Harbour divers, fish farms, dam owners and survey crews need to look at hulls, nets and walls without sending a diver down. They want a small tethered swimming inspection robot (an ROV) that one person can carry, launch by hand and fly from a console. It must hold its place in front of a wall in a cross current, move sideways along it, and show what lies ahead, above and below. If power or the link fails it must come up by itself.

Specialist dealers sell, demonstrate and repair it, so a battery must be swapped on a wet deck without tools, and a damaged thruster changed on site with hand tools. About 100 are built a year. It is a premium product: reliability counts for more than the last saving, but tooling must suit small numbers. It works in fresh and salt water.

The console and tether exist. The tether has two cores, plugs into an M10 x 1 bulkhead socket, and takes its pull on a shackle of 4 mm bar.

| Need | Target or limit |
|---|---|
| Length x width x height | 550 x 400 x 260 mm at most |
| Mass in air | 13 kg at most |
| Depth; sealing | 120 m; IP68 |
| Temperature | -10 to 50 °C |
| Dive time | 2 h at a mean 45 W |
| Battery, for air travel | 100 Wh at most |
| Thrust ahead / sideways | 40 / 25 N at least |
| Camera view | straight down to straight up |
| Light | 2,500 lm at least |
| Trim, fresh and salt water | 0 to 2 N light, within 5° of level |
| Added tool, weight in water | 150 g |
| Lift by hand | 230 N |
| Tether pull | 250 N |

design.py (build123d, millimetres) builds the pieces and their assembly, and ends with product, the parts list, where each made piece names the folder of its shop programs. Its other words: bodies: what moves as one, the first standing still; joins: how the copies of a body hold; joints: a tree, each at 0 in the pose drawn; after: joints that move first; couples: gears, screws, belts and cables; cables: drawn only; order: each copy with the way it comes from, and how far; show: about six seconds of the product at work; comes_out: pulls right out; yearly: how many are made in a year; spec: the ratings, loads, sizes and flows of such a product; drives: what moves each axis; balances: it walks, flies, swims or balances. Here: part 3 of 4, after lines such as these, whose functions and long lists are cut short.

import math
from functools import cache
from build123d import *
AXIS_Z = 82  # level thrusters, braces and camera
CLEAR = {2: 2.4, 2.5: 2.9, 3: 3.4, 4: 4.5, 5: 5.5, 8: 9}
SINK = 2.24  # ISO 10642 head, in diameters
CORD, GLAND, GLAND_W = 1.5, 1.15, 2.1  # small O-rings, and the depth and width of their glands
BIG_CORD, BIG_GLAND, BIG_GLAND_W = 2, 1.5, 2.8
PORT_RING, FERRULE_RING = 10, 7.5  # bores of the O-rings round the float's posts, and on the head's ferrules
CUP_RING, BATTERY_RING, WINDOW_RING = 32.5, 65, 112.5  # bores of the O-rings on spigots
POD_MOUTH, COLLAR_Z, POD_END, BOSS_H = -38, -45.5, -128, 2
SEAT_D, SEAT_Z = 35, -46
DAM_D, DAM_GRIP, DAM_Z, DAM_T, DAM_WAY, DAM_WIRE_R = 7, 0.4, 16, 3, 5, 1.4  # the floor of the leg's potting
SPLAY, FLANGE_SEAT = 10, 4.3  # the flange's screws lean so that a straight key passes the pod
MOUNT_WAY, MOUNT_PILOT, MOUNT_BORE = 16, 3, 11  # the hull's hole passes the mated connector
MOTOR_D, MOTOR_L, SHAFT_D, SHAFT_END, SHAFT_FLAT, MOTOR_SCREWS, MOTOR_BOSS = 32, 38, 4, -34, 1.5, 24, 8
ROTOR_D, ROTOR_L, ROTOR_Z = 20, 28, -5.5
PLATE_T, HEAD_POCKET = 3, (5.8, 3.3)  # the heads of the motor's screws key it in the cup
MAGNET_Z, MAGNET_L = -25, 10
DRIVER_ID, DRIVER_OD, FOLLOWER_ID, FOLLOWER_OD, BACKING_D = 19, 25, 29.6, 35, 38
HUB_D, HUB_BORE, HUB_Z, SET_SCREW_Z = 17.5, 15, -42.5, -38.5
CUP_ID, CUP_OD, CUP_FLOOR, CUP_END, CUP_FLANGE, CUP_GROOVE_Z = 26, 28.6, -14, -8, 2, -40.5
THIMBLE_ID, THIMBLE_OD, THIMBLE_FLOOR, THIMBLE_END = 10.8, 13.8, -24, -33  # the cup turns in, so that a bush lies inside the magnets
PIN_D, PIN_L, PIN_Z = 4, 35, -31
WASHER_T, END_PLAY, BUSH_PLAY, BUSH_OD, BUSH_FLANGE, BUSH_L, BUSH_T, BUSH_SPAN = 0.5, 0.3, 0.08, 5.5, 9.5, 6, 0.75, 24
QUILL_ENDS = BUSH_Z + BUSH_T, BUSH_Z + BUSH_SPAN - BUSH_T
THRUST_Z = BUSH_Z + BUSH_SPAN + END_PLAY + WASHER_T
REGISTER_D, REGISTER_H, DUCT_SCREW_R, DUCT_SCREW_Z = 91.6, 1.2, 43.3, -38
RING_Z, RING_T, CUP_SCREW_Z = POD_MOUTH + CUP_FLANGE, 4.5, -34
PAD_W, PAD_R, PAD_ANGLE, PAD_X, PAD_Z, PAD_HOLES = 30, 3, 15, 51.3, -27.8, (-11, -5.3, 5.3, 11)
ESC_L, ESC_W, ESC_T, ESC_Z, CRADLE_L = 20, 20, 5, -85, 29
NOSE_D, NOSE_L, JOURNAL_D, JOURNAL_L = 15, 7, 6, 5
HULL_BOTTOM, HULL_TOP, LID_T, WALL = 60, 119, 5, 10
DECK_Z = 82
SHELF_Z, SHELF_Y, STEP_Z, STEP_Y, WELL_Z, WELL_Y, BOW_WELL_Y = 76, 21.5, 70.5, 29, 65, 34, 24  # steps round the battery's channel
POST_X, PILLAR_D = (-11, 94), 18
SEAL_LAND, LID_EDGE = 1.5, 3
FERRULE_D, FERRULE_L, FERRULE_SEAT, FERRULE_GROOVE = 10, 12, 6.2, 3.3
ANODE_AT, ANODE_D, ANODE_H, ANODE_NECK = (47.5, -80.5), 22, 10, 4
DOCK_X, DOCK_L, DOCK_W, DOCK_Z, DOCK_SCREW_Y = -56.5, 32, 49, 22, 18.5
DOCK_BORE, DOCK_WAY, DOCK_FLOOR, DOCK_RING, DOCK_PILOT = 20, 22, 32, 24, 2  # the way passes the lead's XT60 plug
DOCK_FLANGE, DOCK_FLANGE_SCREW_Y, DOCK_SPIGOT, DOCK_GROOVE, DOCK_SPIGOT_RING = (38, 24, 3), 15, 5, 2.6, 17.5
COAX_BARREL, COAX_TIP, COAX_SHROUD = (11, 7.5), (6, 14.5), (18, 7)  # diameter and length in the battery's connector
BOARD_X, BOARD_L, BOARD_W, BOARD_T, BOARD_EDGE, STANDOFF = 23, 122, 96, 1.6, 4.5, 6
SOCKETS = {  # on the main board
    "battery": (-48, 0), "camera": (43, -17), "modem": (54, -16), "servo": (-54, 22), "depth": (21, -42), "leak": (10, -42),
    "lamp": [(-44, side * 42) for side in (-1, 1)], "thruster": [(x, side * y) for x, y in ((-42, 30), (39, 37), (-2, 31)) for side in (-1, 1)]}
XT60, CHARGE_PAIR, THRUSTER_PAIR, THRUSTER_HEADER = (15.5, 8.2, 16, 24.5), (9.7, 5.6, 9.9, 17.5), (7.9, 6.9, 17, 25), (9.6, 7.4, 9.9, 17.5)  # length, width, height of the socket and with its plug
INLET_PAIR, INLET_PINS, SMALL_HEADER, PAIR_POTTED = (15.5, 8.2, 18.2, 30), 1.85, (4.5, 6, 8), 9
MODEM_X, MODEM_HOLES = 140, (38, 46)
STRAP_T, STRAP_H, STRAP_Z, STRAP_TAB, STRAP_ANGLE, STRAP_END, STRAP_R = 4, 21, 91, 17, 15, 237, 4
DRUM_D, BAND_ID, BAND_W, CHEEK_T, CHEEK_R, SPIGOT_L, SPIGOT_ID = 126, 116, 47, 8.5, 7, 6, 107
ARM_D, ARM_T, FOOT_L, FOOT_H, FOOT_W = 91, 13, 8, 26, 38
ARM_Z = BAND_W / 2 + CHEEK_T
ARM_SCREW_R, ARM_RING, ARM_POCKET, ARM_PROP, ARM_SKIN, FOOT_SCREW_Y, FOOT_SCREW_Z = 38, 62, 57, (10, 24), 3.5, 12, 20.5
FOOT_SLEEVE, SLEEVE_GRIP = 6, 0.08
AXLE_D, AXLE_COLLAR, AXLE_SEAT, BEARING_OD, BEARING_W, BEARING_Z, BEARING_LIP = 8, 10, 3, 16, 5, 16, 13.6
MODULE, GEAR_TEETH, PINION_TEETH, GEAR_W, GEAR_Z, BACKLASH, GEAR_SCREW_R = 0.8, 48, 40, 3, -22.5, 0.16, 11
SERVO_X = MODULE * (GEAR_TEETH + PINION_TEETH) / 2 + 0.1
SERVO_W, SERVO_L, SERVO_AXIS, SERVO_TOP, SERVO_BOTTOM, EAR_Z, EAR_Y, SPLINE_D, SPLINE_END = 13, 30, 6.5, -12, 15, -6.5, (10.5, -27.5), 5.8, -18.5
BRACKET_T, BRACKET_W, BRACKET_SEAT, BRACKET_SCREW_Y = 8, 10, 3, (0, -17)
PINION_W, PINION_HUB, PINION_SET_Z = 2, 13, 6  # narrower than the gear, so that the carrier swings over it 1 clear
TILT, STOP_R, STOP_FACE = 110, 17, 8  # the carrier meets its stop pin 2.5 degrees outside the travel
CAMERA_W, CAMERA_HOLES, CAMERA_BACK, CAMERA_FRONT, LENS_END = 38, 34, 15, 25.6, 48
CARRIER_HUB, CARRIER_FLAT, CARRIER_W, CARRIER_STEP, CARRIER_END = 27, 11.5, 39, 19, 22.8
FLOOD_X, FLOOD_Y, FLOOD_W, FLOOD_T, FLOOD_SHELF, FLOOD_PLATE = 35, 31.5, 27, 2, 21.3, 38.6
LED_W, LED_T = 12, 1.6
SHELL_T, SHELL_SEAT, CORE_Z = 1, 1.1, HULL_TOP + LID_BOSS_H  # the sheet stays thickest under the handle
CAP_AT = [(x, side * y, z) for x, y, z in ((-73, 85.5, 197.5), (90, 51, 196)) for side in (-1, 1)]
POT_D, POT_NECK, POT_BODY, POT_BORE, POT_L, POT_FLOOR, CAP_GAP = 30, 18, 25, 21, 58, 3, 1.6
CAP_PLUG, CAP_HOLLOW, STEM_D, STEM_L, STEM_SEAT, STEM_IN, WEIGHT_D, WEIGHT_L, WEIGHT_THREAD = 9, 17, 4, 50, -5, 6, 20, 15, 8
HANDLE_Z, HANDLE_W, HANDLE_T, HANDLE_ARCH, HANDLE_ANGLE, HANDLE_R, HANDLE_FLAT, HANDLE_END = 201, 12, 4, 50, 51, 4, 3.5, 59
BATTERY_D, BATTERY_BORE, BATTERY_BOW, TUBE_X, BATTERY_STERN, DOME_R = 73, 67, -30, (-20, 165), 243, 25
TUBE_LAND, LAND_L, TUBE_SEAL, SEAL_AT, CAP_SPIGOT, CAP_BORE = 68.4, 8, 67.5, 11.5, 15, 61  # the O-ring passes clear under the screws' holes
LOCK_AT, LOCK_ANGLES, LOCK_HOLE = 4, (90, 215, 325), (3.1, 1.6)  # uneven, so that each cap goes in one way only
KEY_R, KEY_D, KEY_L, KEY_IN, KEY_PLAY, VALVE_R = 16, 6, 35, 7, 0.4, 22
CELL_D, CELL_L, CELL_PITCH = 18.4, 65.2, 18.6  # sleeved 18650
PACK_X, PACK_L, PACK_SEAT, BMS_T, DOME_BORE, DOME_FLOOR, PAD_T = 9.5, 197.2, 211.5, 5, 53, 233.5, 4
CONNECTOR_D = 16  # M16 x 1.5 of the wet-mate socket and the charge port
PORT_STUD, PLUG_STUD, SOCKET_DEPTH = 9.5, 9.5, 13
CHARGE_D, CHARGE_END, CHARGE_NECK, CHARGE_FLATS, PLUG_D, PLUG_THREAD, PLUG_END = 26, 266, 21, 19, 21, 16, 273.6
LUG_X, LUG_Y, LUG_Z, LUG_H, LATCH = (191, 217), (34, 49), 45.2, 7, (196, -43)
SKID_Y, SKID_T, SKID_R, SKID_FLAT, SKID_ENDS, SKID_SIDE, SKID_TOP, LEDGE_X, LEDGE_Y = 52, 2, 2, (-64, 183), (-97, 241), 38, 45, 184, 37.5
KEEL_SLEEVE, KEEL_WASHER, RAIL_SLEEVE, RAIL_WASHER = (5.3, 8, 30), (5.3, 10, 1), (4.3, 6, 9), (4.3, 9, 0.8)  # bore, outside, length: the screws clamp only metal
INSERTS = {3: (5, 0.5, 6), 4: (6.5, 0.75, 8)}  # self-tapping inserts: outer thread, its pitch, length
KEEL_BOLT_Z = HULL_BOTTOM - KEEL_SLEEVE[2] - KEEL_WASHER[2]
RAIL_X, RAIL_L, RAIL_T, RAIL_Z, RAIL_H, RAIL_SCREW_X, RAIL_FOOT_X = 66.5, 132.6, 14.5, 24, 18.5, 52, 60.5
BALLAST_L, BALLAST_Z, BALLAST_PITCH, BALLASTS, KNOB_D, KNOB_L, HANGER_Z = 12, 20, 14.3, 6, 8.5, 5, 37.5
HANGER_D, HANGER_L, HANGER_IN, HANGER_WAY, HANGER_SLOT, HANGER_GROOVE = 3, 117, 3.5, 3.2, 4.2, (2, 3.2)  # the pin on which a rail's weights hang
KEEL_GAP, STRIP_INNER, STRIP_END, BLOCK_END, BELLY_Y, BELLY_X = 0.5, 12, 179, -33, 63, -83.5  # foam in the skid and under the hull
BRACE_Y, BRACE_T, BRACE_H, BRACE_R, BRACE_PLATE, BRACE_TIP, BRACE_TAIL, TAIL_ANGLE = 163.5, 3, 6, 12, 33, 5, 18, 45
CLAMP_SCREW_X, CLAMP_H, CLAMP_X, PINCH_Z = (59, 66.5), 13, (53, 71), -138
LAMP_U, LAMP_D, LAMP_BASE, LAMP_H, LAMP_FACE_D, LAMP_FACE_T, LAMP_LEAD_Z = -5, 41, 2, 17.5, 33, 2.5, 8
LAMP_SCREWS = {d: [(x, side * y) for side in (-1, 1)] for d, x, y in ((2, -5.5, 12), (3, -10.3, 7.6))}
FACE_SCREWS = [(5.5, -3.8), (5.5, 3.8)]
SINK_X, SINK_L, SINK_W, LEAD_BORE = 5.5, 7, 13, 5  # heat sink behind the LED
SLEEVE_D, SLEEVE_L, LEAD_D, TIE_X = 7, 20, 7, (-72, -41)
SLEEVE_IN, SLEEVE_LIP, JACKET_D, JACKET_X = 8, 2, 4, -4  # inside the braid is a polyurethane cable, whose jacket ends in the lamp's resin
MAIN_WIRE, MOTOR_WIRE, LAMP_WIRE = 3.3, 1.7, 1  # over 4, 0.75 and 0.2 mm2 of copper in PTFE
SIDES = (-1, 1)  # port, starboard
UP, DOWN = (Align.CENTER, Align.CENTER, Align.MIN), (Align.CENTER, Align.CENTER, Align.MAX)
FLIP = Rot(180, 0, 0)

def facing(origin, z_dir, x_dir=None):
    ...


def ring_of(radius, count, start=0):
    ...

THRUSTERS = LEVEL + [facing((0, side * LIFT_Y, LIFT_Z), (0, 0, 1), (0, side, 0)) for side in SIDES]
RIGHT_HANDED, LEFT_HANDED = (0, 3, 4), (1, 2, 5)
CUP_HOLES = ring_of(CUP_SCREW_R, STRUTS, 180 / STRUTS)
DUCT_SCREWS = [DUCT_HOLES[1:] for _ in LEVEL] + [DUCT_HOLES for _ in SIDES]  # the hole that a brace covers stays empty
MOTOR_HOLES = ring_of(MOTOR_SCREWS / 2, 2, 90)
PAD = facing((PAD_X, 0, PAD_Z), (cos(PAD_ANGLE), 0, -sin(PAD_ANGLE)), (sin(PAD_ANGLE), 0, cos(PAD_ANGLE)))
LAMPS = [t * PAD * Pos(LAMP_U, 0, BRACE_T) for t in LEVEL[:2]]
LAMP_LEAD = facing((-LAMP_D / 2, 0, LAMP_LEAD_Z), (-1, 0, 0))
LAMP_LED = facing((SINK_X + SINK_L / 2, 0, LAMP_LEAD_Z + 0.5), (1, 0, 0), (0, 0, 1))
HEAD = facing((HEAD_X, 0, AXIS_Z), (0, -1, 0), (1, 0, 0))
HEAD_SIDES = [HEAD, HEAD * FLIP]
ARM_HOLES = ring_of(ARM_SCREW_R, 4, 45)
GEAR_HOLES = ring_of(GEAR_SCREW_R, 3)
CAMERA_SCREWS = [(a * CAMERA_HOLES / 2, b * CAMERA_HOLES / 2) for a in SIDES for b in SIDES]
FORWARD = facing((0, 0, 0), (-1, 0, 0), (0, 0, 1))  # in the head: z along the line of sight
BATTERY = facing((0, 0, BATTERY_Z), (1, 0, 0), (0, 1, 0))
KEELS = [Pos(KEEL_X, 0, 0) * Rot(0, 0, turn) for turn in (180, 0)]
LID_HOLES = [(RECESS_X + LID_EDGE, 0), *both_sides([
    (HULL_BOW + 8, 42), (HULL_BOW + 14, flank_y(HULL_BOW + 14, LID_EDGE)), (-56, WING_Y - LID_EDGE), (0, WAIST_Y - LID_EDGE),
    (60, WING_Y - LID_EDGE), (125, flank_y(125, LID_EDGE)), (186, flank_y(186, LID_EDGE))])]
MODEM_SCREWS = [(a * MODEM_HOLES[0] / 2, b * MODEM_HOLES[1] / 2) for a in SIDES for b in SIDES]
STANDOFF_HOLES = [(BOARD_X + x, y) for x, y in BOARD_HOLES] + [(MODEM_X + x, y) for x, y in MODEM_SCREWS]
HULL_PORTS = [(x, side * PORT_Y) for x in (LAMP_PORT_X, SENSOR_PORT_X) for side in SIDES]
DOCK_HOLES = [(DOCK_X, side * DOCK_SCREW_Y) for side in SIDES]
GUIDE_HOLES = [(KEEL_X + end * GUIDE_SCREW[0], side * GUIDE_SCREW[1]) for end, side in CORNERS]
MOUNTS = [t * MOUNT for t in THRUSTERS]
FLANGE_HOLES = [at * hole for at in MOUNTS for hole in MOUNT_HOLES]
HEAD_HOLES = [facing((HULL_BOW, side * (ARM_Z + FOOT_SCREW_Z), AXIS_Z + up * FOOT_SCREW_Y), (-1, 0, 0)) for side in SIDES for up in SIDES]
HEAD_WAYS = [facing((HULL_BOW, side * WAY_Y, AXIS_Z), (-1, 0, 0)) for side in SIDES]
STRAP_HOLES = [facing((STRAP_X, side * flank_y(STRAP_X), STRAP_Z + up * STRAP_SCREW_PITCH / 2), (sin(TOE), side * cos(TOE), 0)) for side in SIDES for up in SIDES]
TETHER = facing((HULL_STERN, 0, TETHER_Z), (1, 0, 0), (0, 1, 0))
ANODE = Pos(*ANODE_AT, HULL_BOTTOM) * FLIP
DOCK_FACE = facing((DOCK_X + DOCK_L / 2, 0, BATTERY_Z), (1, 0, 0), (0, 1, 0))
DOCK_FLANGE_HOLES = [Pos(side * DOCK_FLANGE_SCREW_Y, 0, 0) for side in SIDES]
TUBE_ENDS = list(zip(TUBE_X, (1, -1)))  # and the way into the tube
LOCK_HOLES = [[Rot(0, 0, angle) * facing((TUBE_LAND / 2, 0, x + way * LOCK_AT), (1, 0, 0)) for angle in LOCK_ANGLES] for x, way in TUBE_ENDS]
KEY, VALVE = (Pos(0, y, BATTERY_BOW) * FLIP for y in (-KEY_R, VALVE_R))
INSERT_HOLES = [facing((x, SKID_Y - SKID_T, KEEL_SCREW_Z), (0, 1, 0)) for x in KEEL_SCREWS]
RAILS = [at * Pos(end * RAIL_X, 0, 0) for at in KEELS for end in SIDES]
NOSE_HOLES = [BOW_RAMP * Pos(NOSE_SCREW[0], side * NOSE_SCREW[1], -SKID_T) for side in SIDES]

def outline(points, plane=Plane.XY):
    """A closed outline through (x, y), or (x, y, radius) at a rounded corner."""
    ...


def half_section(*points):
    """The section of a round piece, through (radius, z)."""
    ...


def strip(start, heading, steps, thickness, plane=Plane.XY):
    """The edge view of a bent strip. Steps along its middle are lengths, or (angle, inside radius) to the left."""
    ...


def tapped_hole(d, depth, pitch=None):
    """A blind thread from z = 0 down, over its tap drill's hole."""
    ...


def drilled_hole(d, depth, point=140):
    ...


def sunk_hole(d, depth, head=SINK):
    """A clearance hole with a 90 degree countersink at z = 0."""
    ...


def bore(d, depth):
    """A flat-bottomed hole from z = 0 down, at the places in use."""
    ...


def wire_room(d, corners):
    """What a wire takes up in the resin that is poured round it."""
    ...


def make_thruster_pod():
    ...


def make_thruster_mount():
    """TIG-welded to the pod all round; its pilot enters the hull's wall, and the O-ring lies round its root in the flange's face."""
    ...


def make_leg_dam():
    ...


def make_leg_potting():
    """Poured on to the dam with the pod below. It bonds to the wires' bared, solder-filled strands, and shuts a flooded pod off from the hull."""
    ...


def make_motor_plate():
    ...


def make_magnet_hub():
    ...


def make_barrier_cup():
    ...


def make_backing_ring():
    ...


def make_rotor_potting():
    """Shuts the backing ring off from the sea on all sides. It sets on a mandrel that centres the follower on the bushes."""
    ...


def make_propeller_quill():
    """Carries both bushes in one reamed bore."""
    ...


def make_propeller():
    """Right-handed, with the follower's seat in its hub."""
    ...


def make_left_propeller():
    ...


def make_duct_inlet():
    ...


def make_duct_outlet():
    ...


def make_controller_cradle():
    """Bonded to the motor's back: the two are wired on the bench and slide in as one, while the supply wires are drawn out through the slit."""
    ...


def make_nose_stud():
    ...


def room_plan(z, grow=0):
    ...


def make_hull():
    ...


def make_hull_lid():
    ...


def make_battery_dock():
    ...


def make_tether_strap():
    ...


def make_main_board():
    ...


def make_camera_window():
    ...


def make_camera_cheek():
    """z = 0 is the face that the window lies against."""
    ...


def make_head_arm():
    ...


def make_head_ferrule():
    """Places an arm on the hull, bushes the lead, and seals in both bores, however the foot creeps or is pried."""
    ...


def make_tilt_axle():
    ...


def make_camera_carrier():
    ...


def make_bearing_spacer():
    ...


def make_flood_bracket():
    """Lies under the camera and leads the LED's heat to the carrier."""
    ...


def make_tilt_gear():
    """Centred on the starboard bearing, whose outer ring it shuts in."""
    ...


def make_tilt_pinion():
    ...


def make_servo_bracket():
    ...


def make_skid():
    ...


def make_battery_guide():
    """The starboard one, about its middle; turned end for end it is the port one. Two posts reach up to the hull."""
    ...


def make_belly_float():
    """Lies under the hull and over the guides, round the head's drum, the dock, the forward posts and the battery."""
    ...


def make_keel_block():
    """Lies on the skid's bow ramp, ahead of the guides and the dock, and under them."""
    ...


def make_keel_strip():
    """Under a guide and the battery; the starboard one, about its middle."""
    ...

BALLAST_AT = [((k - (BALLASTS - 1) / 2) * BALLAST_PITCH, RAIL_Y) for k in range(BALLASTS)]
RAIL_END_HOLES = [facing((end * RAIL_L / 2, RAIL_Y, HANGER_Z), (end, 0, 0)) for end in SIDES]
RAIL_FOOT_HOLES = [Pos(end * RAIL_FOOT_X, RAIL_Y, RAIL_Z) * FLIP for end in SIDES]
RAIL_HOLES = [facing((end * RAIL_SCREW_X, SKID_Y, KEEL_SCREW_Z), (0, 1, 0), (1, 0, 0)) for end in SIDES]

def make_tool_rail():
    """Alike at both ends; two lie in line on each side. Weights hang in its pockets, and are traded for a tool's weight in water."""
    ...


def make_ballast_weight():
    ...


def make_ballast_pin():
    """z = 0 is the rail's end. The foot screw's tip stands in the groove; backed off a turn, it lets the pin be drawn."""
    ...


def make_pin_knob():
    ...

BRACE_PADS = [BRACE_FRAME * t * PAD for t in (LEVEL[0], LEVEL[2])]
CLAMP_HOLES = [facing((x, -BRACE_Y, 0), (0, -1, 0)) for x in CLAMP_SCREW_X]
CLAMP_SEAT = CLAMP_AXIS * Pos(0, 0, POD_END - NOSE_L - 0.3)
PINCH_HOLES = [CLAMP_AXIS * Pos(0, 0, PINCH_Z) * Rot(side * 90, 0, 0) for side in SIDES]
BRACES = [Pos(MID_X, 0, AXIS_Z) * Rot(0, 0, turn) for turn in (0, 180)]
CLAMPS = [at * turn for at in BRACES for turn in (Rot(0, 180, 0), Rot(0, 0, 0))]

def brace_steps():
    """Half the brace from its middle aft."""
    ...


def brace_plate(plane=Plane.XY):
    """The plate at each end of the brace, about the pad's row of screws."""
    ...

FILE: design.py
def make_side_brace():
    with BuildPart() as brace:
        extrude(strip((0, -BRACE_Y - BRACE_T / 2), 0, brace_steps(), BRACE_T), BRACE_H / 2, both=True)
        extrude(brace_plate(Plane(BRACE_PADS[1])), BRACE_T)
        with BuildSketch(Plane.XZ.offset(BRACE_Y)):
            with Locations((sum(CLAMP_SCREW_X) / 2, 0)):
                SlotCenterToCenter(CLAMP_SCREW_X[1] - CLAMP_SCREW_X[0], 10)
        extrude(amount=BRACE_T)
        with Locations(*[at * Pos(0, 0, BRACE_T) for at in CLAMP_HOLES]):
            bore(CLEAR[3], BRACE_T)
        with Locations(*[BRACE_PADS[1] * Pos(0, y, BRACE_T) for y in PAD_HOLES]):
            add(sunk_hole(2.5, BRACE_T, 2), mode=Mode.SUBTRACT)
        for d, places in LAMP_SCREWS.items():
            with Locations(*[BRACE_PADS[1] * Pos(LAMP_U + x, y, BRACE_T) for x, y in places]):
                bore(d, BRACE_T)
        with Locations(BRACE_PADS[1] * Pos(LAMP_U - 6.5, 0, BRACE_T)):
            bore(6.5, BRACE_T)
        mirror(about=Plane.YZ)
    return brace.part


def make_brace_clamp():
    on_face = lambda x, under=0: tuple((CLAMP_SEAT * Pos(x, 0, -under)).position)[:2]
    with BuildPart() as clamp:
        extrude(outline([(CLAMP_X[0], -BRACE_Y), (CLAMP_X[1], -BRACE_Y), on_face(11), (*on_face(-6), 1), (*on_face(-6, 8.5), 2)]), CLAMP_H / 2, both=True)
        with Locations(CLAMP_SEAT):
            add(drilled_hole(JOURNAL_D + 0.1, JOURNAL_L + 0.3, 118), mode=Mode.SUBTRACT)
        with Locations(*CLAMP_HOLES):
            add(tapped_hole(3, 3.8), mode=Mode.SUBTRACT)
        with Locations(PINCH_HOLES[0]):
            Hole(1.5)
    return clamp.part


def make_lamp_base():
    with BuildPart() as base:
        Cylinder(LAMP_D / 2 - 1, LAMP_BASE, align=UP)
        with BuildSketch():
            with Locations((SINK_X, 0)):
                RectangleRounded(SINK_L, SINK_W, 1)
        extrude(amount=LAMP_H - LAMP_FACE_T)
        for d, places in LAMP_SCREWS.items():
            with Locations(*places):
                Hole(CLEAR[d] / 2)
        with Locations(*[(x, y, LAMP_H - LAMP_FACE_T) for x, y in FACE_SCREWS]):
            add(tapped_hole(2, 4.2), mode=Mode.SUBTRACT)
    return base.part


def lamp_room():
    """Round the heat sink, the LED and its wires."""
    with BuildSketch(Plane.XY.offset(LAMP_BASE)) as room:
        with Locations((SINK_X, 0)):
            RectangleRounded(SINK_L + 8, SINK_W + 6, 2.6)
    return room.sketch


def lamp_wires():
    """From the jacket's end, round both sides of the heat sink, to the pads on the LED's face."""
    back, front, wide = SINK_X - SINK_L / 2 - 1.7, SINK_X + SINK_L / 2 + LED_T + 0.6, SINK_W / 2 + 2
    return [[(x, side * y, LAMP_LEAD_Z) for x, y in ((JACKET_X, 0.7), (back, 0.7), (back, wide), (front, wide), (front, LED_W / 2 - 1.4))] for side in SIDES]


def make_lamp_lens():
    r, floor, top = LAMP_D / 2, LAMP_H - LAMP_FACE_T, LAMP_H - 0.5
    with BuildPart() as lens:
        revolve(half_section((0, LAMP_BASE), (r - 0.5, LAMP_BASE), (r, LAMP_BASE + 0.5), (r, top, 3), (LAMP_FACE_D / 2 + 0.15, top), (LAMP_FACE_D / 2 + 0.15, floor), (0, floor)))
        extrude(lamp_room(), LAMP_H, mode=Mode.SUBTRACT)
        for d, places in LAMP_SCREWS.items():
            with Locations(*places):
                Hole(CLEAR[d] / 2)
        with Locations(LAMP_LEAD):
            add(drilled_hole(SLEEVE_D + 0.1, SLEEVE_IN), mode=Mode.SUBTRACT)
            bore(LEAD_BORE, r + 1)
    return lens.part


def make_lamp_face():
    with BuildPart() as face:
        Cylinder(LAMP_FACE_D / 2, LAMP_FACE_T, align=DOWN)
        for d, places in LAMP_SCREWS.items():
            with Locations(*places):
                add(sunk_hole(d, LAMP_FACE_T), mode=Mode.SUBTRACT)
        with Locations(*FACE_SCREWS):
            add(sunk_hole(2, LAMP_FACE_T), mode=Mode.SUBTRACT)
    return face.part


def make_lamp_sleeve():
    """Is filled with resin round the jacket; the lip at its tip centres the cable and holds the resin back."""
    r, room, lip = SLEEVE_D / 2, LEAD_BORE / 2, JACKET_D / 2 + 0.05
    with BuildPart() as sleeve:
        revolve(half_section((room, -SLEEVE_IN), (r - 0.3, -SLEEVE_IN), (r, 0.3 - SLEEVE_IN), (r, SLEEVE_L), (lip, SLEEVE_L), (lip, SLEEVE_L - SLEEVE_LIP), (room, SLEEVE_L - SLEEVE_LIP)))
    return sleeve.part


# ---- Bought parts
HEADS = {2: (3.8, 1.5), 2.5: (4.5, 2), 3: (5.5, 2.5), 4: (7, 3), 5: (8.5, 4)}  # ISO 4762: head, key


def socket_recess(key, top, depth):
    with BuildPart() as recess:
        with BuildSketch(Plane.XY.offset(top)):
            RegularPolygon(key / 2, 6, major_radius=False)
        extrude(amount=-depth)
    return recess.part


def shank(d, length):
    return [(0, -length), (0.38 * d, -length), (d / 2, 0.12 * d - length)]


def make_cap_screw(d, length):
    head, key = HEADS[d]
    with BuildPart() as screw:
        revolve(half_section(*shank(d, length), (d / 2, 0), (head / 2, 0), (head / 2, 0.9 * d), (0.45 * head, d), (0, d)))
        add(socket_recess(key, d, 0.55 * d), mode=Mode.SUBTRACT)
    return screw.part


def make_button_screw(d, length):
    with BuildPart() as screw:
        revolve(half_section(*shank(d, length), (d / 2, 0), (0.95 * d, 0), (0.95 * d, 0.08 * d), (0.75 * d, 0.4 * d, 0.6 * d), (0.4 * d, 0.55 * d), (0, 0.55 * d)))
        add(socket_recess(0.62 * d, 0.55 * d, 0.33 * d), mode=Mode.SUBTRACT)
    return screw.part


def make_sunk_screw(d, length):
    with BuildPart() as screw:
        revolve(half_section(*shank(d, length), (d / 2, (1 - SINK) * d / 2), (SINK * d / 2, 0), (0, 0)))
        add(socket_recess(0.62 * d, 0, 0.44 * d), mode=Mode.SUBTRACT)
    return screw.part


def make_tapping_screw(length):
    with BuildPart() as screw:
        revolve(half_section((0, -length), (0.2, -length), (1.1, 1.8 - length), (1.1, 0), (2.1, 0), (2.1, 1), (1.4, 1.8), (0, 1.8)))
        with Locations(Pos(0, 0, 1.8), Pos(0, 0, 1.8) * Rot(0, 0, 90)):
            Box(2.2, 0.5, 0.9, align=DOWN, mode=Mode.SUBTRACT)
    return screw.part


def make_set_screw(d, length):
    with BuildPart() as screw:
        revolve(half_section(*shank(d, length), (d / 2, 0), (0, 0)))
        add(socket_recess(d / 2, 0, d / 2), mode=Mode.SUBTRACT)
    return screw.part


def make_cross_screw(d, length):
    with BuildPart() as screw:
        revolve(half_section(*shank(d, length), (d / 2, -d / 2), (d, 0), (0, 0)))
        with Locations(Rot(0, 0, 0), Rot(0, 0, 90)):
            Box(1.1 * d, 0.24 * d, 0.36 * d, align=DOWN, mode=Mode.SUBTRACT)
    return screw.part


def make_rod(d, length):
    with BuildPart() as rod:
        revolve(half_section(*shank(d, length), (d / 2, 0), (0, 0)))
    return rod.part


def make_dowel(d, length):
    with BuildPart() as pin:
        Cylinder(d / 2, length, align=UP)
        chamfer(pin.edges().filter_by(GeomType.CIRCLE), 0.1 * d)
    return pin.part


def make_ring(inside, outside, height):
    """Ring magnets, washers, bushes and bearing rings."""
    with BuildPart() as ring:
        Cylinder(outside / 2, height, align=UP)
        Hole(inside / 2)
    return ring.part


def make_insert(d):
    outside, pitch, length = INSERTS[d]
    with BuildPart() as bush:
        revolve(half_section((d / 2, -length), (outside / 2 - pitch / 2, -length), (outside / 2, 2 * pitch - length), (outside / 2, 0), (d / 2, 0)))
    return bush.part


def make_o_ring(inside, cord=CORD):
    with BuildPart() as ring:
        Torus((inside + cord) / 2, cord / 2)
    return ring.part


def make_lid_seal():
    path = room_plan(0, SEAL_LAND + BIG_CORD / 2).wire()
    with BuildPart() as seal:
        with BuildSketch(Plane(path @ 0, z_dir=path % 0)):
            Circle(BIG_CORD / 2)
        sweep(path=path)
    return seal.part

def make_bush():
    r, end = (PIN_D + BUSH_PLAY) / 2, BUSH_T - BUSH_L
    with BuildPart() as bush:
        revolve(half_section((r, end), (BUSH_OD / 2 - 0.3, end), (BUSH_OD / 2, end + 0.5), (BUSH_OD / 2, 0), (BUSH_FLANGE / 2, 0), (BUSH_FLANGE / 2, BUSH_T), (r, BUSH_T)))
    return bush.part


def make_connector(length, width, socket_h, mated_h):
    """A socket with its plug in it; two cut corners key the pair."""
    with BuildPart() as pair:
        for inset, height in ((0, socket_h), (0.4, mated_h)):
            with BuildSketch() as plan:
                Rectangle(length - 2 * inset, width - 2 * inset)
                chamfer(plan.vertices().group_by(Axis.X)[0], width / 5)
            extrude(amount=height)
        with Locations((width / 10, 0, mated_h - 0.4)):  # ledge for the fingers
            Box(length - width / 5, width, 0.8, align=DOWN)
    return pair.part


def make_small_header(pins):
    return make_connector(2 * pins + 2, *SMALL_HEADER)


def make_anode():
    with BuildPart() as anode:
        revolve(half_section((CLEAR[4] / 2, 0), (5.5, 0), (5.5, ANODE_NECK), (ANODE_D / 2, ANODE_NECK, 1), (ANODE_D / 2, ANODE_H, 1.5), (4, ANODE_H), (4, ANODE_H - 4), (CLEAR[4] / 2, ANODE_H - 4)))
    return anode.part


def make_standoff():
    with BuildPart() as standoff:
        with BuildSketch():
            RegularPolygon(2.75, 6, major_radius=False)
        extrude(amount=STANDOFF)
        Cylinder(1.5, 6, align=DOWN)
        with Locations((0, 0, STANDOFF)):
            bore(3, 5)
    return standoff.part


def make_motor_stator():
    """Case, windings and both ball bearings; z = 0 is the mounting face."""
    with BuildPart() as case:
        Cylinder(MOTOR_D / 2, MOTOR_L, align=DOWN)
        Cylinder(MOTOR_BOSS / 2, 1.5, align=UP)
        with Locations((0, 0, ROTOR_Z + 0.1)):
            bore(ROTOR_D + 0.6, ROTOR_L + 0.2)
        with Locations((0, 0, 1.5)):
            bore(SHAFT_D + 0.04, MOTOR_L + 1.5)
        with Locations(*MOTOR_HOLES):
            bore(3, 4.5)
    return case.part


def make_motor_rotor():
    with BuildPart() as rotor:
        with Locations((0, 0, -MOTOR_L + 0.5)):
            Cylinder(SHAFT_D / 2, MOTOR_L - 0.5 + SHAFT_END - SEAT_Z, align=UP)
        with Locations((0, 0, ROTOR_Z)):
            Cylinder(ROTOR_D / 2, ROTOR_L, align=DOWN)
        with Locations((SHAFT_FLAT + 1, 0, SET_SCREW_Z - SEAT_Z)):
            Box(2, SHAFT_D, 6, mode=Mode.SUBTRACT)
    return rotor.part


def make_speed_controller():
    with BuildPart() as controller:
        Box(ESC_T, ESC_W, ESC_L, align=UP)
        fillet(controller.edges().filter_by(Axis.Z), 1)
    return controller.part


def make_servo_case():
    with BuildPart() as case:
        with Locations((0, SERVO_AXIS - SERVO_L / 2, SERVO_TOP)):
            Box(SERVO_W, SERVO_L, SERVO_BOTTOM - SERVO_TOP, align=UP)
        with Locations((0, 0, SERVO_TOP)):
            Cylinder(5.5, 2, align=DOWN)
        with BuildSketch(Plane.XY.offset(EAR_Z)):
            with Locations((0, sum(EAR_Y) / 2)):
                SlotCenterToCenter(EAR_Y[0] - EAR_Y[1], 7, rotation=90)
            with Locations(*[(0, y) for y in EAR_Y]):
                Circle(CLEAR[2] / 2, mode=Mode.SUBTRACT)
        extrude(amount=-2)
        with Locations((0, 0, SERVO_TOP + 5)):
            bore(SPLINE_D + 0.06, 7)
    return case.part


def make_servo_output():
    with BuildPart() as output:
        with Locations((0, 0, SPLINE_END)):
            Cylinder(SPLINE_D / 2, SERVO_TOP + 4.95 - SPLINE_END, align=UP)
            Cylinder(1.25, 6, align=UP, mode=Mode.SUBTRACT)
    return output.part


def make_camera_module():
    """Sensor board, encoder board and M12 lens; z along the line of sight, from the tilt axis."""
    with BuildPart() as camera:
        with Locations((0, 0, CAMERA_BACK), (0, 0, CAMERA_FRONT - BOARD_T)):
            Box(CAMERA_W, CAMERA_W, BOARD_T, align=UP)
        with Locations(*[(x, y, CAMERA_FRONT) for x, y in CAMERA_SCREWS]):
            Cylinder(1.9, CAMERA_FRONT - CARRIER_FLAT - FLOOD_T, align=DOWN)
            Hole(CLEAR[2] / 2)
        with BuildSketch(Plane.XY.offset(CAMERA_FRONT)):
            RectangleRounded(19, 19, 2)
            SlotOverall(26, 5)
        extrude(amount=5)
        revolve(half_section((0, CAMERA_FRONT), (7.5, CAMERA_FRONT), (7.5, CAMERA_FRONT + 12), (6, CAMERA_FRONT + 12), (6, LENS_END - 5), (7, LENS_END - 5), (7, LENS_END), (5.5, LENS_END), (4.5, LENS_END - 1), (0, LENS_END - 0.3)))
        with Locations((CAMERA_W / 2 - 2, 3, CAMERA_FRONT)):
            Box(3.5, 20, 3, align=UP)
        with Locations((CAMERA_W / 2 - 3, -11, CAMERA_FRONT), (0, CAMERA_W / 2 - 3, CAMERA_FRONT)):  # the filter's and the flood light's sockets
            Box(5, 5, 3, align=UP)
    return camera.part


def make_led_module():
    with BuildPart() as led:
        Box(LED_W, LED_W, LED_T, align=UP)
        with Locations((0, -2.2, LED_T), (0, 2.2, LED_T)):
            Box(3.5, 3.5, 1.4, align=UP)
    return led.part


def make_lamp_potting():
    """Fills the lens round the heat sink, the LED and its wires, and the sleeve round the cable's jacket, which it seals and grips."""
    lip = SLEEVE_L - SLEEVE_LIP
    with BuildPart() as resin:
        extrude(lamp_room(), LAMP_H - LAMP_FACE_T - LAMP_BASE)
        with Locations(LAMP_LEAD * Pos(0, 0, lip)):
            Cylinder(LEAD_BORE / 2, lip + LAMP_D / 2, align=DOWN)
            bore(JACKET_D + 0.04, lip + LAMP_D / 2 + JACKET_X)
        for corners in lamp_wires():
            add(wire_room(LAMP_WIRE, corners), mode=Mode.SUBTRACT)
        with BuildSketch():
            with Locations((SINK_X, 0)):
                RectangleRounded(SINK_L, SINK_W, 1)
        extrude(amount=LAMP_H, mode=Mode.SUBTRACT)
        with Locations(LAMP_LED):
            add(make_led_module(), mode=Mode.SUBTRACT)
    return resin.part


def make_modem():
    with BuildPart() as modem:
        Box(MODEM_HOLES[0] + 8, MODEM_HOLES[1] + 8, BOARD_T, align=UP)
        with Locations(*MODEM_SCREWS):
            Hole(1.6)
        with Locations((0, 0, BOARD_T)):
            Box(MODEM_HOLES[0] + 4, MODEM_HOLES[1] - 10, 8, align=UP)
    return modem.part


def make_bulkhead(thread, reach, flats, collar, body, length):
    """A sealed fitting screwed in from outside: thread down, hexagon and body up."""
    with BuildPart() as fitting:
        Cylinder(thread / 2, reach, align=DOWN)
        with BuildSketch():
            RegularPolygon(flats / 2, 6, major_radius=False)
        extrude(amount=collar)
        Cylinder(body / 2, length, align=UP)
        chamfer(fitting.edges().group_by(Axis.Z)[-1], 0.8)
    return fitting.part


def make_tether_socket():
    with BuildPart() as socket:
        add(make_bulkhead(10, 8, 14, 5, 12, 26))
        with Locations(*[(0, 0, z) for z in (7, 15, 19, 23)]):  # ribs for the plug's locking sleeve
            Cylinder(6.75, 2)
    return socket.part


def make_battery_socket():
    """Coaxial, so it mates at whatever angle its thread comes tight. Minus lies in the wide bore; plus and the pilot lie deep in the narrow one."""
    with BuildPart() as socket:
        add(make_bulkhead(CONNECTOR_D, 10, 20, 4, *COAX_SHROUD))
        with Locations((0, 0, COAX_SHROUD[1])):
            for d, length in (COAX_BARREL, COAX_TIP):
                bore(d + 0.1, length)
            Cone(COAX_BARREL[0] / 2, COAX_BARREL[0] / 2 + 1, 1.5, align=DOWN, mode=Mode.SUBTRACT)
    return socket.part


def make_dock_plug():
    """Goes in straight, lead first. It is dead until the battery is home, when its nose ties the pilot to minus."""
    r, groove, near, far = DOCK_BORE / 2 - 0.05, DOCK_BORE / 2 - GLAND, GLAND_W / 2 - DOCK_GROOVE, -GLAND_W / 2 - DOCK_GROOVE
    with BuildPart() as plug:
        with BuildSketch():
            SlotOverall(*DOCK_FLANGE[:2])
            with Locations(*DOCK_FLANGE_HOLES):
                Circle(CLEAR[3] / 2, mode=Mode.SUBTRACT)
        extrude(amount=DOCK_FLANGE[2])
        revolve(half_section((0, 0), (r, 0), (r, near), (groove, near), (groove, far), (r, far), (r, 0.4 - DOCK_SPIGOT), (r - 0.4, -DOCK_SPIGOT), (0, -DOCK_SPIGOT)))
        for d, length in (COAX_BARREL, COAX_TIP):
            Cylinder(d / 2, DOCK_FLANGE[2] + length, align=UP)
            chamfer(plug.edges().group_by(Axis.Z)[-1], 0.8)
    return plug.part


def make_cell_pack():
    """Three tiers of six cells with their strips and insulators round a core, and the protection board."""
    with BuildPart() as pack:
        with Locations(*[(x, y, tier * (PACK_L - CELL_L) / 2) for x, y in ring_of(CELL_PITCH, 6) for tier in range(3)]):
            Cylinder(CELL_D / 2, CELL_L, align=UP)
        with Locations(*ring_of(CELL_PITCH, 6)):
            Cylinder(CELL_D / 2 - 2, PACK_L, align=UP)
        Cylinder(CELL_D / 2 + 3, PACK_L + BMS_T, align=UP)
        with Locations((0, 0, PACK_L + BMS_T)):
            Cylinder(CELL_D + 1, BMS_T - 1, align=DOWN)
        Box(XT60[0] + 0.2, XT60[1] + 0.2, XT60[2], align=UP, mode=Mode.SUBTRACT)
    return pack.part


def make_charge_socket():
    with BuildPart() as socket:
        revolve(half_section((0, -14), (3.3, -14), (3.3, -8), (4, -8), (4, 0), (5.4, 0), (5.4, 2), (2.9, 2), (2.9, -7), (0, -7)))
    return socket.part


def make_ring_pin():
    """z = 0 is under its head; the ring lies out to port."""
    with BuildPart() as pin:
        revolve(half_section((0, -14), (2, -14), (2.48, -13.4), (2.48, 0), (3.3, 0), (3.3, 2), (2.48, 2), (2.48, 7.5), (0, 7.5)))
        with Locations(*[Pos(0, 0, 4.6) * Rot(24, 0, 0) * Pos(0, -14, side * 0.82) for side in SIDES]):  # two turns of the split ring
            Torus(14, 0.8)
    return pin.part


def make_cable_tie():
    """Round the brace and the lamp's lead; z along both."""
    with BuildPart() as tie:
        with BuildSketch():
            with Locations(((LEAD_D + BRACE_T) / 2 - BRACE_T, 0)):
                RectangleRounded(LEAD_D + BRACE_T + 1.6, LEAD_D + 1.6, 1.4)
                RectangleRounded(LEAD_D + BRACE_T, LEAD_D, 0.5, mode=Mode.SUBTRACT)
            with Locations((-BRACE_T - 2, 0)):
                Rectangle(3, 4)
        extrude(amount=1.25, both=True)
    return tie.part


def make_block(length, width, height):
    with BuildPart() as block:
        Box(length, width, height, align=UP)
        fillet(block.edges().filter_by(Axis.Z), 1.5)
    return block.part


# ---- Where the copies stand
def on_thrusters(*places, which=range(6)):
    return [THRUSTERS[k] * at for k in which for at in places or [Location()]]


def on_each(frames, *places):
    return [frame * at for frame in frames for at in places]


def on_rail_ends(places):
    """Of a place at each end of a rail, the one toward the nearer end of the vehicle."""
    return [rail * places[k % 2] for k, rail in enumerate(RAILS)]


def level(points, z, turn=Location()):
    return [Pos(x, y, z) * turn for x, y in points]


def on_board(*places, turn=0):
    return [Pos(BOARD_X + x, y, BOARD_TOP) * Rot(0, 0, turn) for x, y in places]


def copies(piece, places):
    return [at * piece for at in places]


LID_Z = HULL_TOP + LID_T
BOARD_Z = DECK_Z + STANDOFF
CHEEKS = on_each(HEAD_SIDES, Pos(0, 0, BAND_W / 2))
ARMS = on_each(HEAD_SIDES, Pos(0, 0, ARM_Z))
SERVO = HEAD * Pos(SERVO_X, 0, 0)
PINION = SERVO * Pos(0, 0, GEAR_Z) * Rot(0, 0, 180 / PINION_TEETH)
PORTS = level(HULL_PORTS, HULL_BOTTOM, FLIP)
PACK = BATTERY * Pos(0, 0, PACK_X)
CHARGE = BATTERY * Pos(0, 0, BATTERY_STERN)
CHARGE_INLET = PACK * facing((0, -CHARGE_PAIR[2], PACK_L + BMS_T + CHARGE_PAIR[1] / 2), (0, 1, 0), (1, 0, 0))
BOARD_TOP = BOARD_Z + BOARD_T
INLET = facing((BOARD_X + SOCKETS["battery"][0] + INLET_PINS, 0, BOARD_TOP + INLET_PAIR[1] / 2), (-1, 0, 0), (0, 1, 0))
POTS = [Pos(*at) for at in CAP_AT]
WEIGHTS = (1, 1, 3, 3)  # on each stem for the sea; all come off for fresh water
LEAD_Y = BRACE_Y + BRACE_T + LEAD_D / 2
AT = {
    "Hull": [Location()],
    "Hull lid": [Pos(0, 0, HULL_TOP)],
    "Lid seal": [Pos(0, 0, HULL_TOP - BIG_GLAND / 2)],
    "Lid screw": level(LID_HOLES, LID_Z),
    "Thruster mount": MOUNTS,
    "Mount screw": on_each(FLANGE_HOLES, Pos(0, 0, FLANGE_SEAT)),
    "Mount O-ring": on_each(MOUNTS, Pos(0, 0, GLAND / 2)),
    "Leg dam": on_each(MOUNTS, Pos(0, 0, DAM_Z)),
    "Leg potting": MOUNTS,
    "Thruster connector": on_each(MOUNTS, Pos(0, 0, PAIR_POTTED) * FLIP),
    "Thruster pod": on_thrusters(),
    "Controller cradle": on_thrusters(Pos(0, 0, SEAT_Z - MOTOR_L)),
    "Speed controller": on_thrusters(Pos(0, 0, ESC_Z - ESC_L)),
    "Motor stator": on_thrusters(Pos(0, 0, SEAT_Z)),
    "Motor rotor": on_thrusters(Pos(0, 0, SEAT_Z)),
    "Motor plate": on_thrusters(Pos(0, 0, SEAT_Z)),
    "Motor screw": on_thrusters(*level(MOTOR_HOLES, SEAT_Z + PLATE_T)),
    "Magnet hub": on_thrusters(),
    "Hub set screw": on_thrusters(facing((SHAFT_FLAT + 6, 0, SET_SCREW_Z), (1, 0, 0))),
    "Driver magnet": on_thrusters(Pos(0, 0, MAGNET_Z)),
    "Barrier cup": on_thrusters(),
    "Cup O-ring": on_thrusters(Pos(0, 0, CUP_GROOVE_Z)),
    "Cup screw": on_thrusters(*level(CUP_HOLES, CUP_SCREW_Z)),
    "Propeller pin": on_thrusters(Pos(0, 0, PIN_Z)),
    "Thrust washer": on_thrusters(Pos(0, 0, THIMBLE_FLOOR), Pos(0, 0, THRUST_Z - WASHER_T)),
    "Right propeller": on_thrusters(which=RIGHT_HANDED),
    "Left propeller": on_thrusters(which=LEFT_HANDED),
    "Backing ring": on_thrusters(Pos(0, 0, MAGNET_Z)),
    "Follower magnet": on_thrusters(Pos(0, 0, MAGNET_Z)),
    "Rotor potting": on_thrusters(),
    "Propeller quill": on_thrusters(),
    "Propeller bush": on_thrusters(Pos(0, 0, QUILL_ENDS[0]) * FLIP, Pos(0, 0, QUILL_ENDS[1])),
    "Duct inlet": on_thrusters(),
    "Duct outlet": on_thrusters(),
    "Duct screw": [at * screw for at, holes in zip(THRUSTERS, DUCT_SCREWS) for screw in level(holes, DUCT_SCREW_Z, FLIP)],
    "Nose stud": on_thrusters(Pos(0, 0, POD_END), which=range(4)),
    "Camera window": [HEAD],
    "Camera cheek": CHEEKS,
    "Window O-ring": on_each(CHEEKS, Pos(0, 0, -SPIGOT_L / 2 - 0.3)),
    "Tilt axle": [HEAD],
    "Axle screw": on_each(CHEEKS, Pos(0, 0, CHEEK_T)),
    "Stop pin": [CHEEKS[0] * Pos(STOP_R, 0, -4)],
    "Tilt bearing inner ring": on_each(HEAD_SIDES, Pos(0, 0, BEARING_Z)),
    "Tilt bearing outer ring": on_each(HEAD_SIDES, Pos(0, 0, BEARING_Z)),
    "Bearing spacer": [HEAD],
    "Camera carrier": [HEAD],
    "Flood bracket": [HEAD],
    "Camera module": [HEAD * FORWARD],
    "Camera screw": on_each([HEAD * FORWARD], *level(CAMERA_SCREWS, CAMERA_FRONT)),
    "LED module": [HEAD * FORWARD * Pos(0, FLOOD_Y, FLOOD_X), *on_each(LAMPS, LAMP_LED)],
    "Tilt gear": [HEAD * Pos(0, 0, GEAR_Z)],
    "Gear screw": on_each([HEAD], *level(GEAR_HOLES, GEAR_Z, FLIP)),
    "Servo bracket": [SERVO],
    "Bracket screw": [SERVO * Pos(0, y, BAND_W / 2 - BRACKET_SEAT) * FLIP for y in BRACKET_SCREW_Y],
    "Servo case": [SERVO],
    "Servo output": [SERVO],
    "Servo screw": [SERVO * Pos(0, y, EAR_Z - 2) * FLIP for y in EAR_Y],
    "Tilt pinion": [PINION],
    "Pinion screw": [SERVO * Pos(0, 0, GEAR_Z + 2.5) * FLIP],
    "Pinion set screw": [PINION * facing((SPLINE_D / 2 + 3, 0, PINION_SET_Z), (1, 0, 0))],
    "Head arm": ARMS,
    "Arm O-ring": on_each(ARMS, Pos(0, 0, BIG_GLAND / 2)),
    "Arm screw": on_each(ARMS, *level(ARM_HOLES, ARM_T)),
    "Head ferrule": HEAD_WAYS,
    "Foot O-ring": on_each(HEAD_WAYS, *[Pos(0, 0, side * FERRULE_GROOVE) for side in SIDES]),
    "Foot sleeve": HEAD_HOLES,
    "Foot washer": on_each(HEAD_HOLES, Pos(0, 0, FOOT_L)),
    "Foot screw": on_each(HEAD_HOLES, Pos(0, 0, FOOT_L + 0.8)),
    "Standoff": level(STANDOFF_HOLES, DECK_Z),
    "Main board": [Pos(BOARD_X, 0, BOARD_Z)],
    "Battery inlet": [INLET],
    "Thruster header": on_board(*SOCKETS["thruster"]),
    "Two-pin header": on_board(*SOCKETS["lamp"], SOCKETS["leak"]),
    "Three-pin header": on_board(SOCKETS["servo"], turn=90),
    "Four-pin header": on_board(SOCKETS["depth"]),
    "Eight-pin header": on_board(SOCKETS["camera"], turn=90),
    "Nine-pin header": on_board(SOCKETS["modem"], turn=90),
    "Tether modem": [Pos(MODEM_X, 0, BOARD_Z)],
    "Board screw": level(STANDOFF_HOLES, BOARD_Z + BOARD_T),
    "Desiccant pack": [Pos(55, 55, WELL_Z)],
    "Leak probe": [Pos(53, -58, WELL_Z)],
    "Lamp connector": PORTS[:2],
    "Depth sensor": PORTS[2:3],
    "Test plug": PORTS[3:],
    "Tether socket": [TETHER],
    "Anode": [ANODE],
    "Anode screw": [ANODE * Pos(0, 0, ANODE_H - 4)],
    "Tether strap": [Location()],
    "Strap screw": on_each(STRAP_HOLES, Pos(0, 0, STRAP_T)),
    "Battery dock": [Location()],
    "Dock O-ring": [Pos(DOCK_X, 0, HULL_BOTTOM - GLAND / 2)],
    "Dock plug": [DOCK_FACE],
    "Plug O-ring": [DOCK_FACE * Pos(0, 0, -DOCK_GROOVE)],
    "Plug screw": on_each([DOCK_FACE * Pos(0, 0, DOCK_FLANGE[2])], *DOCK_FLANGE_HOLES),
    "Keel bolt": level(DOCK_HOLES + GUIDE_HOLES, KEEL_BOLT_Z, FLIP),
    "Keel washer": level(GUIDE_HOLES, KEEL_BOLT_Z),
    "Keel sleeve": level(GUIDE_HOLES, KEEL_BOLT_Z + KEEL_WASHER[2]),
    "Battery guide": KEELS,
    "Guide insert": on_each(KEELS, *INSERT_HOLES),
    "Belly float": [Location()],
    "Skid": [Location()],
    "Keel block": [Location()],
    "Keel strip": [Pos((BLOCK_END + STRIP_END) / 2, 0, 0) * Rot(0, 0, turn) for turn in (180, 0)],
    "Nose insert": NOSE_HOLES,
    "Keel nose screw": on_each(NOSE_HOLES, Pos(0, 0, SKID_T)),
    "Tool rail": RAILS,
    "Rail sleeve": on_each(RAILS, *RAIL_HOLES),
    "Rail washer": on_each(RAILS, *[at * Pos(0, 0, RAIL_SLEEVE[2]) for at in RAIL_HOLES]),
    "Rail screw": on_each(RAILS, *[at * Pos(0, 0, RAIL_SLEEVE[2] + RAIL_WASHER[2]) for at in RAIL_HOLES]),
    "Ballast weight": on_each(RAILS, *level(BALLAST_AT, BALLAST_Z)),
    "Ballast pin": on_rail_ends(RAIL_END_HOLES),
    "Pin knob": on_rail_ends(RAIL_END_HOLES),
    "Rail foot screw": on_each(on_rail_ends(RAIL_FOOT_HOLES), Pos(0, 0, RAIL_Z - HANGER_Z + HANGER_GROOVE[0] / 2 + 20)),
    "Side brace": BRACES,
    "Brace clamp": CLAMPS,
    "Pinch screw": on_each(CLAMPS, *[at * Pos(0, 0, JOURNAL_D / 2 - 0.05 + 4) for at in PINCH_HOLES]),
    "Clamp screw": on_each(CLAMPS, *[at * Pos(0, 0, BRACE_T) for at in CLAMP_HOLES]),
    "Pad screw": on_thrusters(*[PAD * Pos(0, y, BRACE_T) for y in PAD_HOLES], which=range(4)),
    "Lamp base": LAMPS,
    "Lamp lens": LAMPS,
    "Lamp potting": LAMPS,
    "Lamp face": on_each(LAMPS, Pos(0, 0, LAMP_H)),
    "Lamp sleeve": on_each(LAMPS, LAMP_LEAD),
    "Face screw": on_each(LAMPS, *level(FACE_SCREWS, LAMP_H)),
    "Lamp screw": on_each(LAMPS, *level(LAMP_SCREWS[3], LAMP_H)),
    "Small lamp screw": on_each(LAMPS, *level(LAMP_SCREWS[2], LAMP_H)),
    "Cable tie": [facing((x, side * (BRACE_Y + BRACE_T), AXIS_Z), (1, 0, 0), (0, side, 0)) for side in SIDES for x in TIE_X],
    "Float post": [Pos(x, 0, CORE_Z) for x in POST_X],
    "Post O-ring": [Pos(x, 0, CORE_Z - GLAND / 2) for x in POST_X],
    "Float core": [Location()],
    "Float shell": [Location()],
    "Trim pot": POTS,
    "Trim stem": on_each(POTS, Pos(0, 0, STEM_SEAT + STEM_IN)),
    "Trim weight": [at * Pos(0, 0, -CAP_PLUG - k * WEIGHT_L) for at, count in zip(POTS, WEIGHTS) for k in range(count)],
    "Cap washer": on_each(POTS, Pos(0, 0, CAP_GAP - 2)),
    "Trim cap": POTS,
    "Handle": [Pos(sum(POST_X) / 2, 0, HANDLE_Z)],
    "Handle screw": [Pos(x, 0, HANDLE_Z + HANDLE_T) for x in POST_X],
    "Battery tube": [BATTERY],
    "Battery bow cap": [BATTERY],
    "Battery stern cap": [BATTERY],
    "Battery O-ring": [BATTERY * Pos(0, 0, x + way * SEAL_AT) for x, way in TUBE_ENDS],
    "Cap set screw": [BATTERY * at * Pos(0, 0, 4 - LOCK_HOLE[1] - 0.25) for end in LOCK_HOLES for at in end],
    "Battery key": [BATTERY * KEY * Pos(0, 0, -KEY_IN)],
    "Relief valve": [BATTERY * VALVE],
    "Battery socket": [BATTERY * Pos(0, 0, BATTERY_BOW) * FLIP],
    "Pack spacer": [BATTERY * Pos(0, 0, TUBE_X[0])],
    "Cell cup": [PACK, PACK * Pos(0, 0, PACK_L) * FLIP],
    "Cell pack": [PACK],
    "Pack connector": [PACK * Pos(0, 0, XT60[2]) * FLIP],
    "Charge connector": [CHARGE_INLET],
    "Pack pad": [PACK * Pos(0, 0, PACK_L + 2)],
    "Charge port": [CHARGE],
    "Charge O-ring": [CHARGE * Pos(0, 0, z) for z in (-GLAND / 2, CHARGE_END - BATTERY_STERN - GLAND / 2)],
    "Charge socket": [CHARGE * Pos(0, 0, CHARGE_END - BATTERY_STERN - SOCKET_DEPTH)],
    "Port plug": [BATTERY * Pos(0, 0, CHARGE_END)],
    "Battery lug": [Location()],
    "Ring pin": [Pos(*LATCH, LUG_Z + LUG_H)],
}

if __name__ == "__main__":
    assembly = Compound(children=[
        *copies(make_hull(), AT["Hull"]),  # Hull
        *copies(make_hull_lid(), AT["Hull lid"]),  # Hull lid
        *copies(make_lid_seal(), AT["Lid seal"]),  # Lid seal
        *copies(make_button_screw(3, 10), AT["Lid screw"]),  # Lid screw
        *copies(make_thruster_mount(), AT["Thruster mount"]),  # Thruster mount
        *copies(make_cap_screw(4, 10), AT["Mount screw"]),  # Mount screw
        *copies(make_o_ring(MOUNT_WAY), AT["Mount O-ring"]),  # Mount O-ring
        *copies(make_leg_dam(), AT["Leg dam"]),  # Leg dam
        *copies(make_leg_potting(), AT["Leg potting"]),  # Leg potting
        *copies(make_connector(*THRUSTER_PAIR), AT["Thruster connector"]),  # Thruster connector
        *copies(make_thruster_pod(), AT["Thruster pod"]),  # Thruster pod
        *copies(make_controller_cradle(), AT["Controller cradle"]),  # Controller cradle
        *copies(make_speed_controller(), AT["Speed controller"]),  # Speed controller
        *copies(make_motor_stator(), AT["Motor stator"]),  # Motor stator
        *copies(make_motor_rotor(), AT["Motor rotor"]),  # Motor rotor
        *copies(make_motor_plate(), AT["Motor plate"]),  # Motor plate
        *copies(make_cap_screw(3, 6), AT["Motor screw"]),  # Motor screw
        *copies(make_magnet_hub(), AT["Magnet hub"]),  # Magnet hub
        *copies(make_set_screw(3, 6), AT["Hub set screw"]),  # Hub set screw
        *copies(make_ring(DRIVER_ID, DRIVER_OD, MAGNET_L), AT["Driver magnet"]),  # Driver magnet
        *copies(make_barrier_cup(), AT["Barrier cup"]),  # Barrier cup
        *copies(make_o_ring(CUP_RING), AT["Cup O-ring"]),  # Cup O-ring
        *copies(make_cap_screw(2.5, 10), AT["Cup screw"]),  # Cup screw
        *copies(make_dowel(PIN_D, PIN_L), AT["Propeller pin"]),  # Propeller pin
        *copies(make_ring(PIN_D + 0.1, 8, WASHER_T), AT["Thrust washer"]),  # Thrust washer

        *copies(make_propeller(), AT["Right propeller"]),  # Right propeller
        *copies(make_left_propeller(), AT["Left propeller"]),  # Left propeller
        *copies(make_backing_ring(), AT["Backing ring"]),  # Backing ring
        *copies(make_ring(FOLLOWER_ID, FOLLOWER_OD, MAGNET_L), AT["Follower magnet"]),  # Follower magnet
        *copies(make_rotor_potting(), AT["Rotor potting"]),  # Rotor potting
        *copies(make_propeller_quill(), AT["Propeller quill"]),  # Propeller quill
        *copies(make_bush(), AT["Propeller bush"]),  # Propeller bush
        *copies(make_duct_inlet(), AT["Duct inlet"]),  # Duct inlet
        *copies(make_duct_outlet(), AT["Duct outlet"]),  # Duct outlet
        *copies(make_tapping_screw(19), AT["Duct screw"]),  # Duct screw
        *copies(make_nose_stud(), AT["Nose stud"]),  # Nose stud
        *copies(make_camera_window(), AT["Camera window"]),  # Camera window
        *copies(make_camera_cheek(), AT["Camera cheek"]),  # Camera cheek
        *copies(make_o_ring(WINDOW_RING, BIG_CORD), AT["Window O-ring"]),  # Window O-ring
        *copies(make_tilt_axle(), AT["Tilt axle"]),  # Tilt axle
        *copies(make_sunk_screw(4, 12), AT["Axle screw"]),  # Axle screw
        *copies(make_dowel(3, 8), AT["Stop pin"]),  # Stop pin
        *copies(make_ring(AXLE_D, 10.6, BEARING_W), AT["Tilt bearing inner ring"]),  # Tilt bearing inner ring
        *copies(make_ring(10.7, BEARING_OD, BEARING_W), AT["Tilt bearing outer ring"]),  # Tilt bearing outer ring
        *copies(make_bearing_spacer(), AT["Bearing spacer"]),  # Bearing spacer
        *copies(make_camera_carrier(), AT["Camera carrier"]),  # Camera carrier
        *copies(make_flood_bracket(), AT["Flood bracket"]),  # Flood bracket
        *copies(make_camera_module(), AT["Camera module"]),  # Camera module
        *copies(make_cap_screw(2, 20), AT["Camera screw"]),  # Camera screw
        *copies(make_led_module(), AT["LED module"]),  # LED module
        *copies(make_tilt_gear(), AT["Tilt gear"]),  # Tilt gear
        *copies(make_sunk_screw(2.5, 8), AT["Gear screw"]),  # Gear screw
        *copies(make_servo_bracket(), AT["Servo bracket"]),  # Servo bracket
        *copies(make_cap_screw(3, 8), AT["Bracket screw"]),  # Bracket screw
        *copies(make_servo_case(), AT["Servo case"]),  # Servo case
        *copies(make_servo_output(), AT["Servo output"]),  # Servo output
        *copies(make_tapping_screw(9.5), AT["Servo screw"]),  # Servo screw
        *copies(make_tilt_pinion(), AT["Tilt pinion"]),  # Tilt pinion
        *copies(make_cap_screw(2.5, 6), AT["Pinion screw"]),  # Pinion screw
        *copies(make_set_screw(2.5, 3), AT["Pinion set screw"]),  # Pinion set screw
        *copies(make_head_arm(), AT["Head arm"]),  # Head arm
        *copies(make_o_ring(ARM_RING, BIG_CORD), AT["Arm O-ring"]),  # Arm O-ring
        *copies(make_sunk_screw(3, 18), AT["Arm screw"]),  # Arm screw
        *copies(make_head_ferrule(), AT["Head ferrule"]),  # Head ferrule
        *copies(make_o_ring(FERRULE_RING), AT["Foot O-ring"]),  # Foot O-ring
        *copies(make_ring(4.3, FOOT_SLEEVE, FOOT_L), AT["Foot sleeve"]),  # Foot sleeve
        *copies(make_ring(4.3, 9, 0.8), AT["Foot washer"]),  # Foot washer
        *copies(make_cap_screw(4, 16), AT["Foot screw"]),  # Foot screw
        *copies(make_standoff(), AT["Standoff"]),  # Standoff
        *copies(make_main_board(), AT["Main board"]),  # Main board
        *copies(make_connector(*INLET_PAIR), AT["Battery inlet"]),  # Battery inlet
        *copies(make_connector(*THRUSTER_HEADER), AT["Thruster header"]),  # Thruster header
        *copies(make_small_header(2), AT["Two-pin header"]),  # Two-pin header
        *copies(make_small_header(3), AT["Three-pin header"]),  # Three-pin header
        *copies(make_small_header(4), AT["Four-pin header"]),  # Four-pin header
        *copies(make_small_header(8), AT["Eight-pin header"]),  # Eight-pin header
        *copies(make_small_header(9), AT["Nine-pin header"]),  # Nine-pin header
        *copies(make_modem(), AT["Tether modem"]),  # Tether modem
        *copies(make_button_screw(3, 6), AT["Board screw"]),  # Board screw
        *copies(make_block(20, 14, 12), AT["Desiccant pack"]),  # Desiccant pack
        *copies(make_block(16, 8, 3), AT["Leak probe"]),  # Leak probe
        *copies(make_bulkhead(8, 7, 12, 5, 10.5, 32), AT["Lamp connector"]),  # Lamp connector
        *copies(make_bulkhead(8, 7, 13, 5, 11, 9), AT["Depth sensor"]),  # Depth sensor
        *copies(make_bulkhead(8, 7, 13, 4, 9, 7), AT["Test plug"]),  # Test plug
        *copies(make_tether_socket(), AT["Tether socket"]),  # Tether socket
        *copies(make_anode(), AT["Anode"]),  # Anode
        *copies(make_cap_screw(4, 12), AT["Anode screw"]),  # Anode screw
        *copies(make_tether_strap(), AT["Tether strap"]),  # Tether strap
        *copies(make_button_screw(4, 10), AT["Strap screw"]),  # Strap screw
        *copies(make_battery_dock(), AT["Battery dock"]),  # Battery dock
        *copies(make_o_ring(DOCK_RING), AT["Dock O-ring"]),  # Dock O-ring
        *copies(make_dock_plug(), AT["Dock plug"]),  # Dock plug
        *copies(make_o_ring(DOCK_SPIGOT_RING), AT["Plug O-ring"]),  # Plug O-ring
        *copies(make_cap_screw(3, 8), AT["Plug screw"]),  # Plug screw
        *copies(make_cap_screw(5, 40), AT["Keel bolt"]),  # Keel bolt
        *copies(make_ring(*KEEL_WASHER), AT["Keel washer"]),  # Keel washer
        *copies(make_ring(*KEEL_SLEEVE), AT["Keel sleeve"]),  # Keel sleeve
        *copies(make_battery_guide(), AT["Battery guide"]),  # Battery guide
        *copies(make_insert(4), AT["Guide insert"]),  # Guide insert
        *copies(make_belly_float(), AT["Belly float"]),  # Belly float
        *copies(make_skid(), AT["Skid"]),  # Skid
        *copies(make_keel_block(), AT["Keel block"]),  # Keel block
        *copies(make_keel_strip(), AT["Keel strip"]),  # Keel strip
        *copies(make_insert(3), AT["Nose insert"]),  # Nose insert
        *copies(make_button_screw(3, 8), AT["Keel nose screw"]),  # Keel nose screw
        *copies(make_tool_rail(), AT["Tool rail"]),  # Tool rail
        *copies(make_ring(*RAIL_SLEEVE), AT["Rail sleeve"]),  # Rail sleeve
        *copies(make_ring(*RAIL_WASHER), AT["Rail washer"]),  # Rail washer
        *copies(make_cap_screw(4, 20), AT["Rail screw"]),  # Rail screw
        *copies(make_ballast_weight(), AT["Ballast weight"]),  # Ballast weight
        *copies(make_ballast_pin(), AT["Ballast pin"]),  # Ballast pin
        *copies(make_pin_knob(), AT["Pin knob"]),  # Pin knob
        *copies(make_set_screw(3, 20), AT["Rail foot screw"]),  # Rail foot screw
        *copies(make_side_brace(), AT["Side brace"]),  # Side brace
        *copies(make_brace_clamp(), AT["Brace clamp"]),  # Brace clamp
        *copies(make_button_screw(3, 4), AT["Pinch screw"]),  # Pinch screw
        *copies(make_button_screw(3, 6), AT["Clamp screw"]),  # Clamp screw
        *copies(make_cross_screw(2.5, 8), AT["Pad screw"]),  # Pad screw
        *copies(make_lamp_base(), AT["Lamp base"]),  # Lamp base
        *copies(make_lamp_lens(), AT["Lamp lens"]),  # Lamp lens
        *copies(make_lamp_potting(), AT["Lamp potting"]),  # Lamp potting
        *copies(make_lamp_face(), AT["Lamp face"]),  # Lamp face
        *copies(make_lamp_sleeve(), AT["Lamp sleeve"]),  # Lamp sleeve
        *copies(make_sunk_screw(2, 6), AT["Face screw"]),  # Face screw
        *copies(make_sunk_screw(3, 20), AT["Lamp screw"]),  # Lamp screw
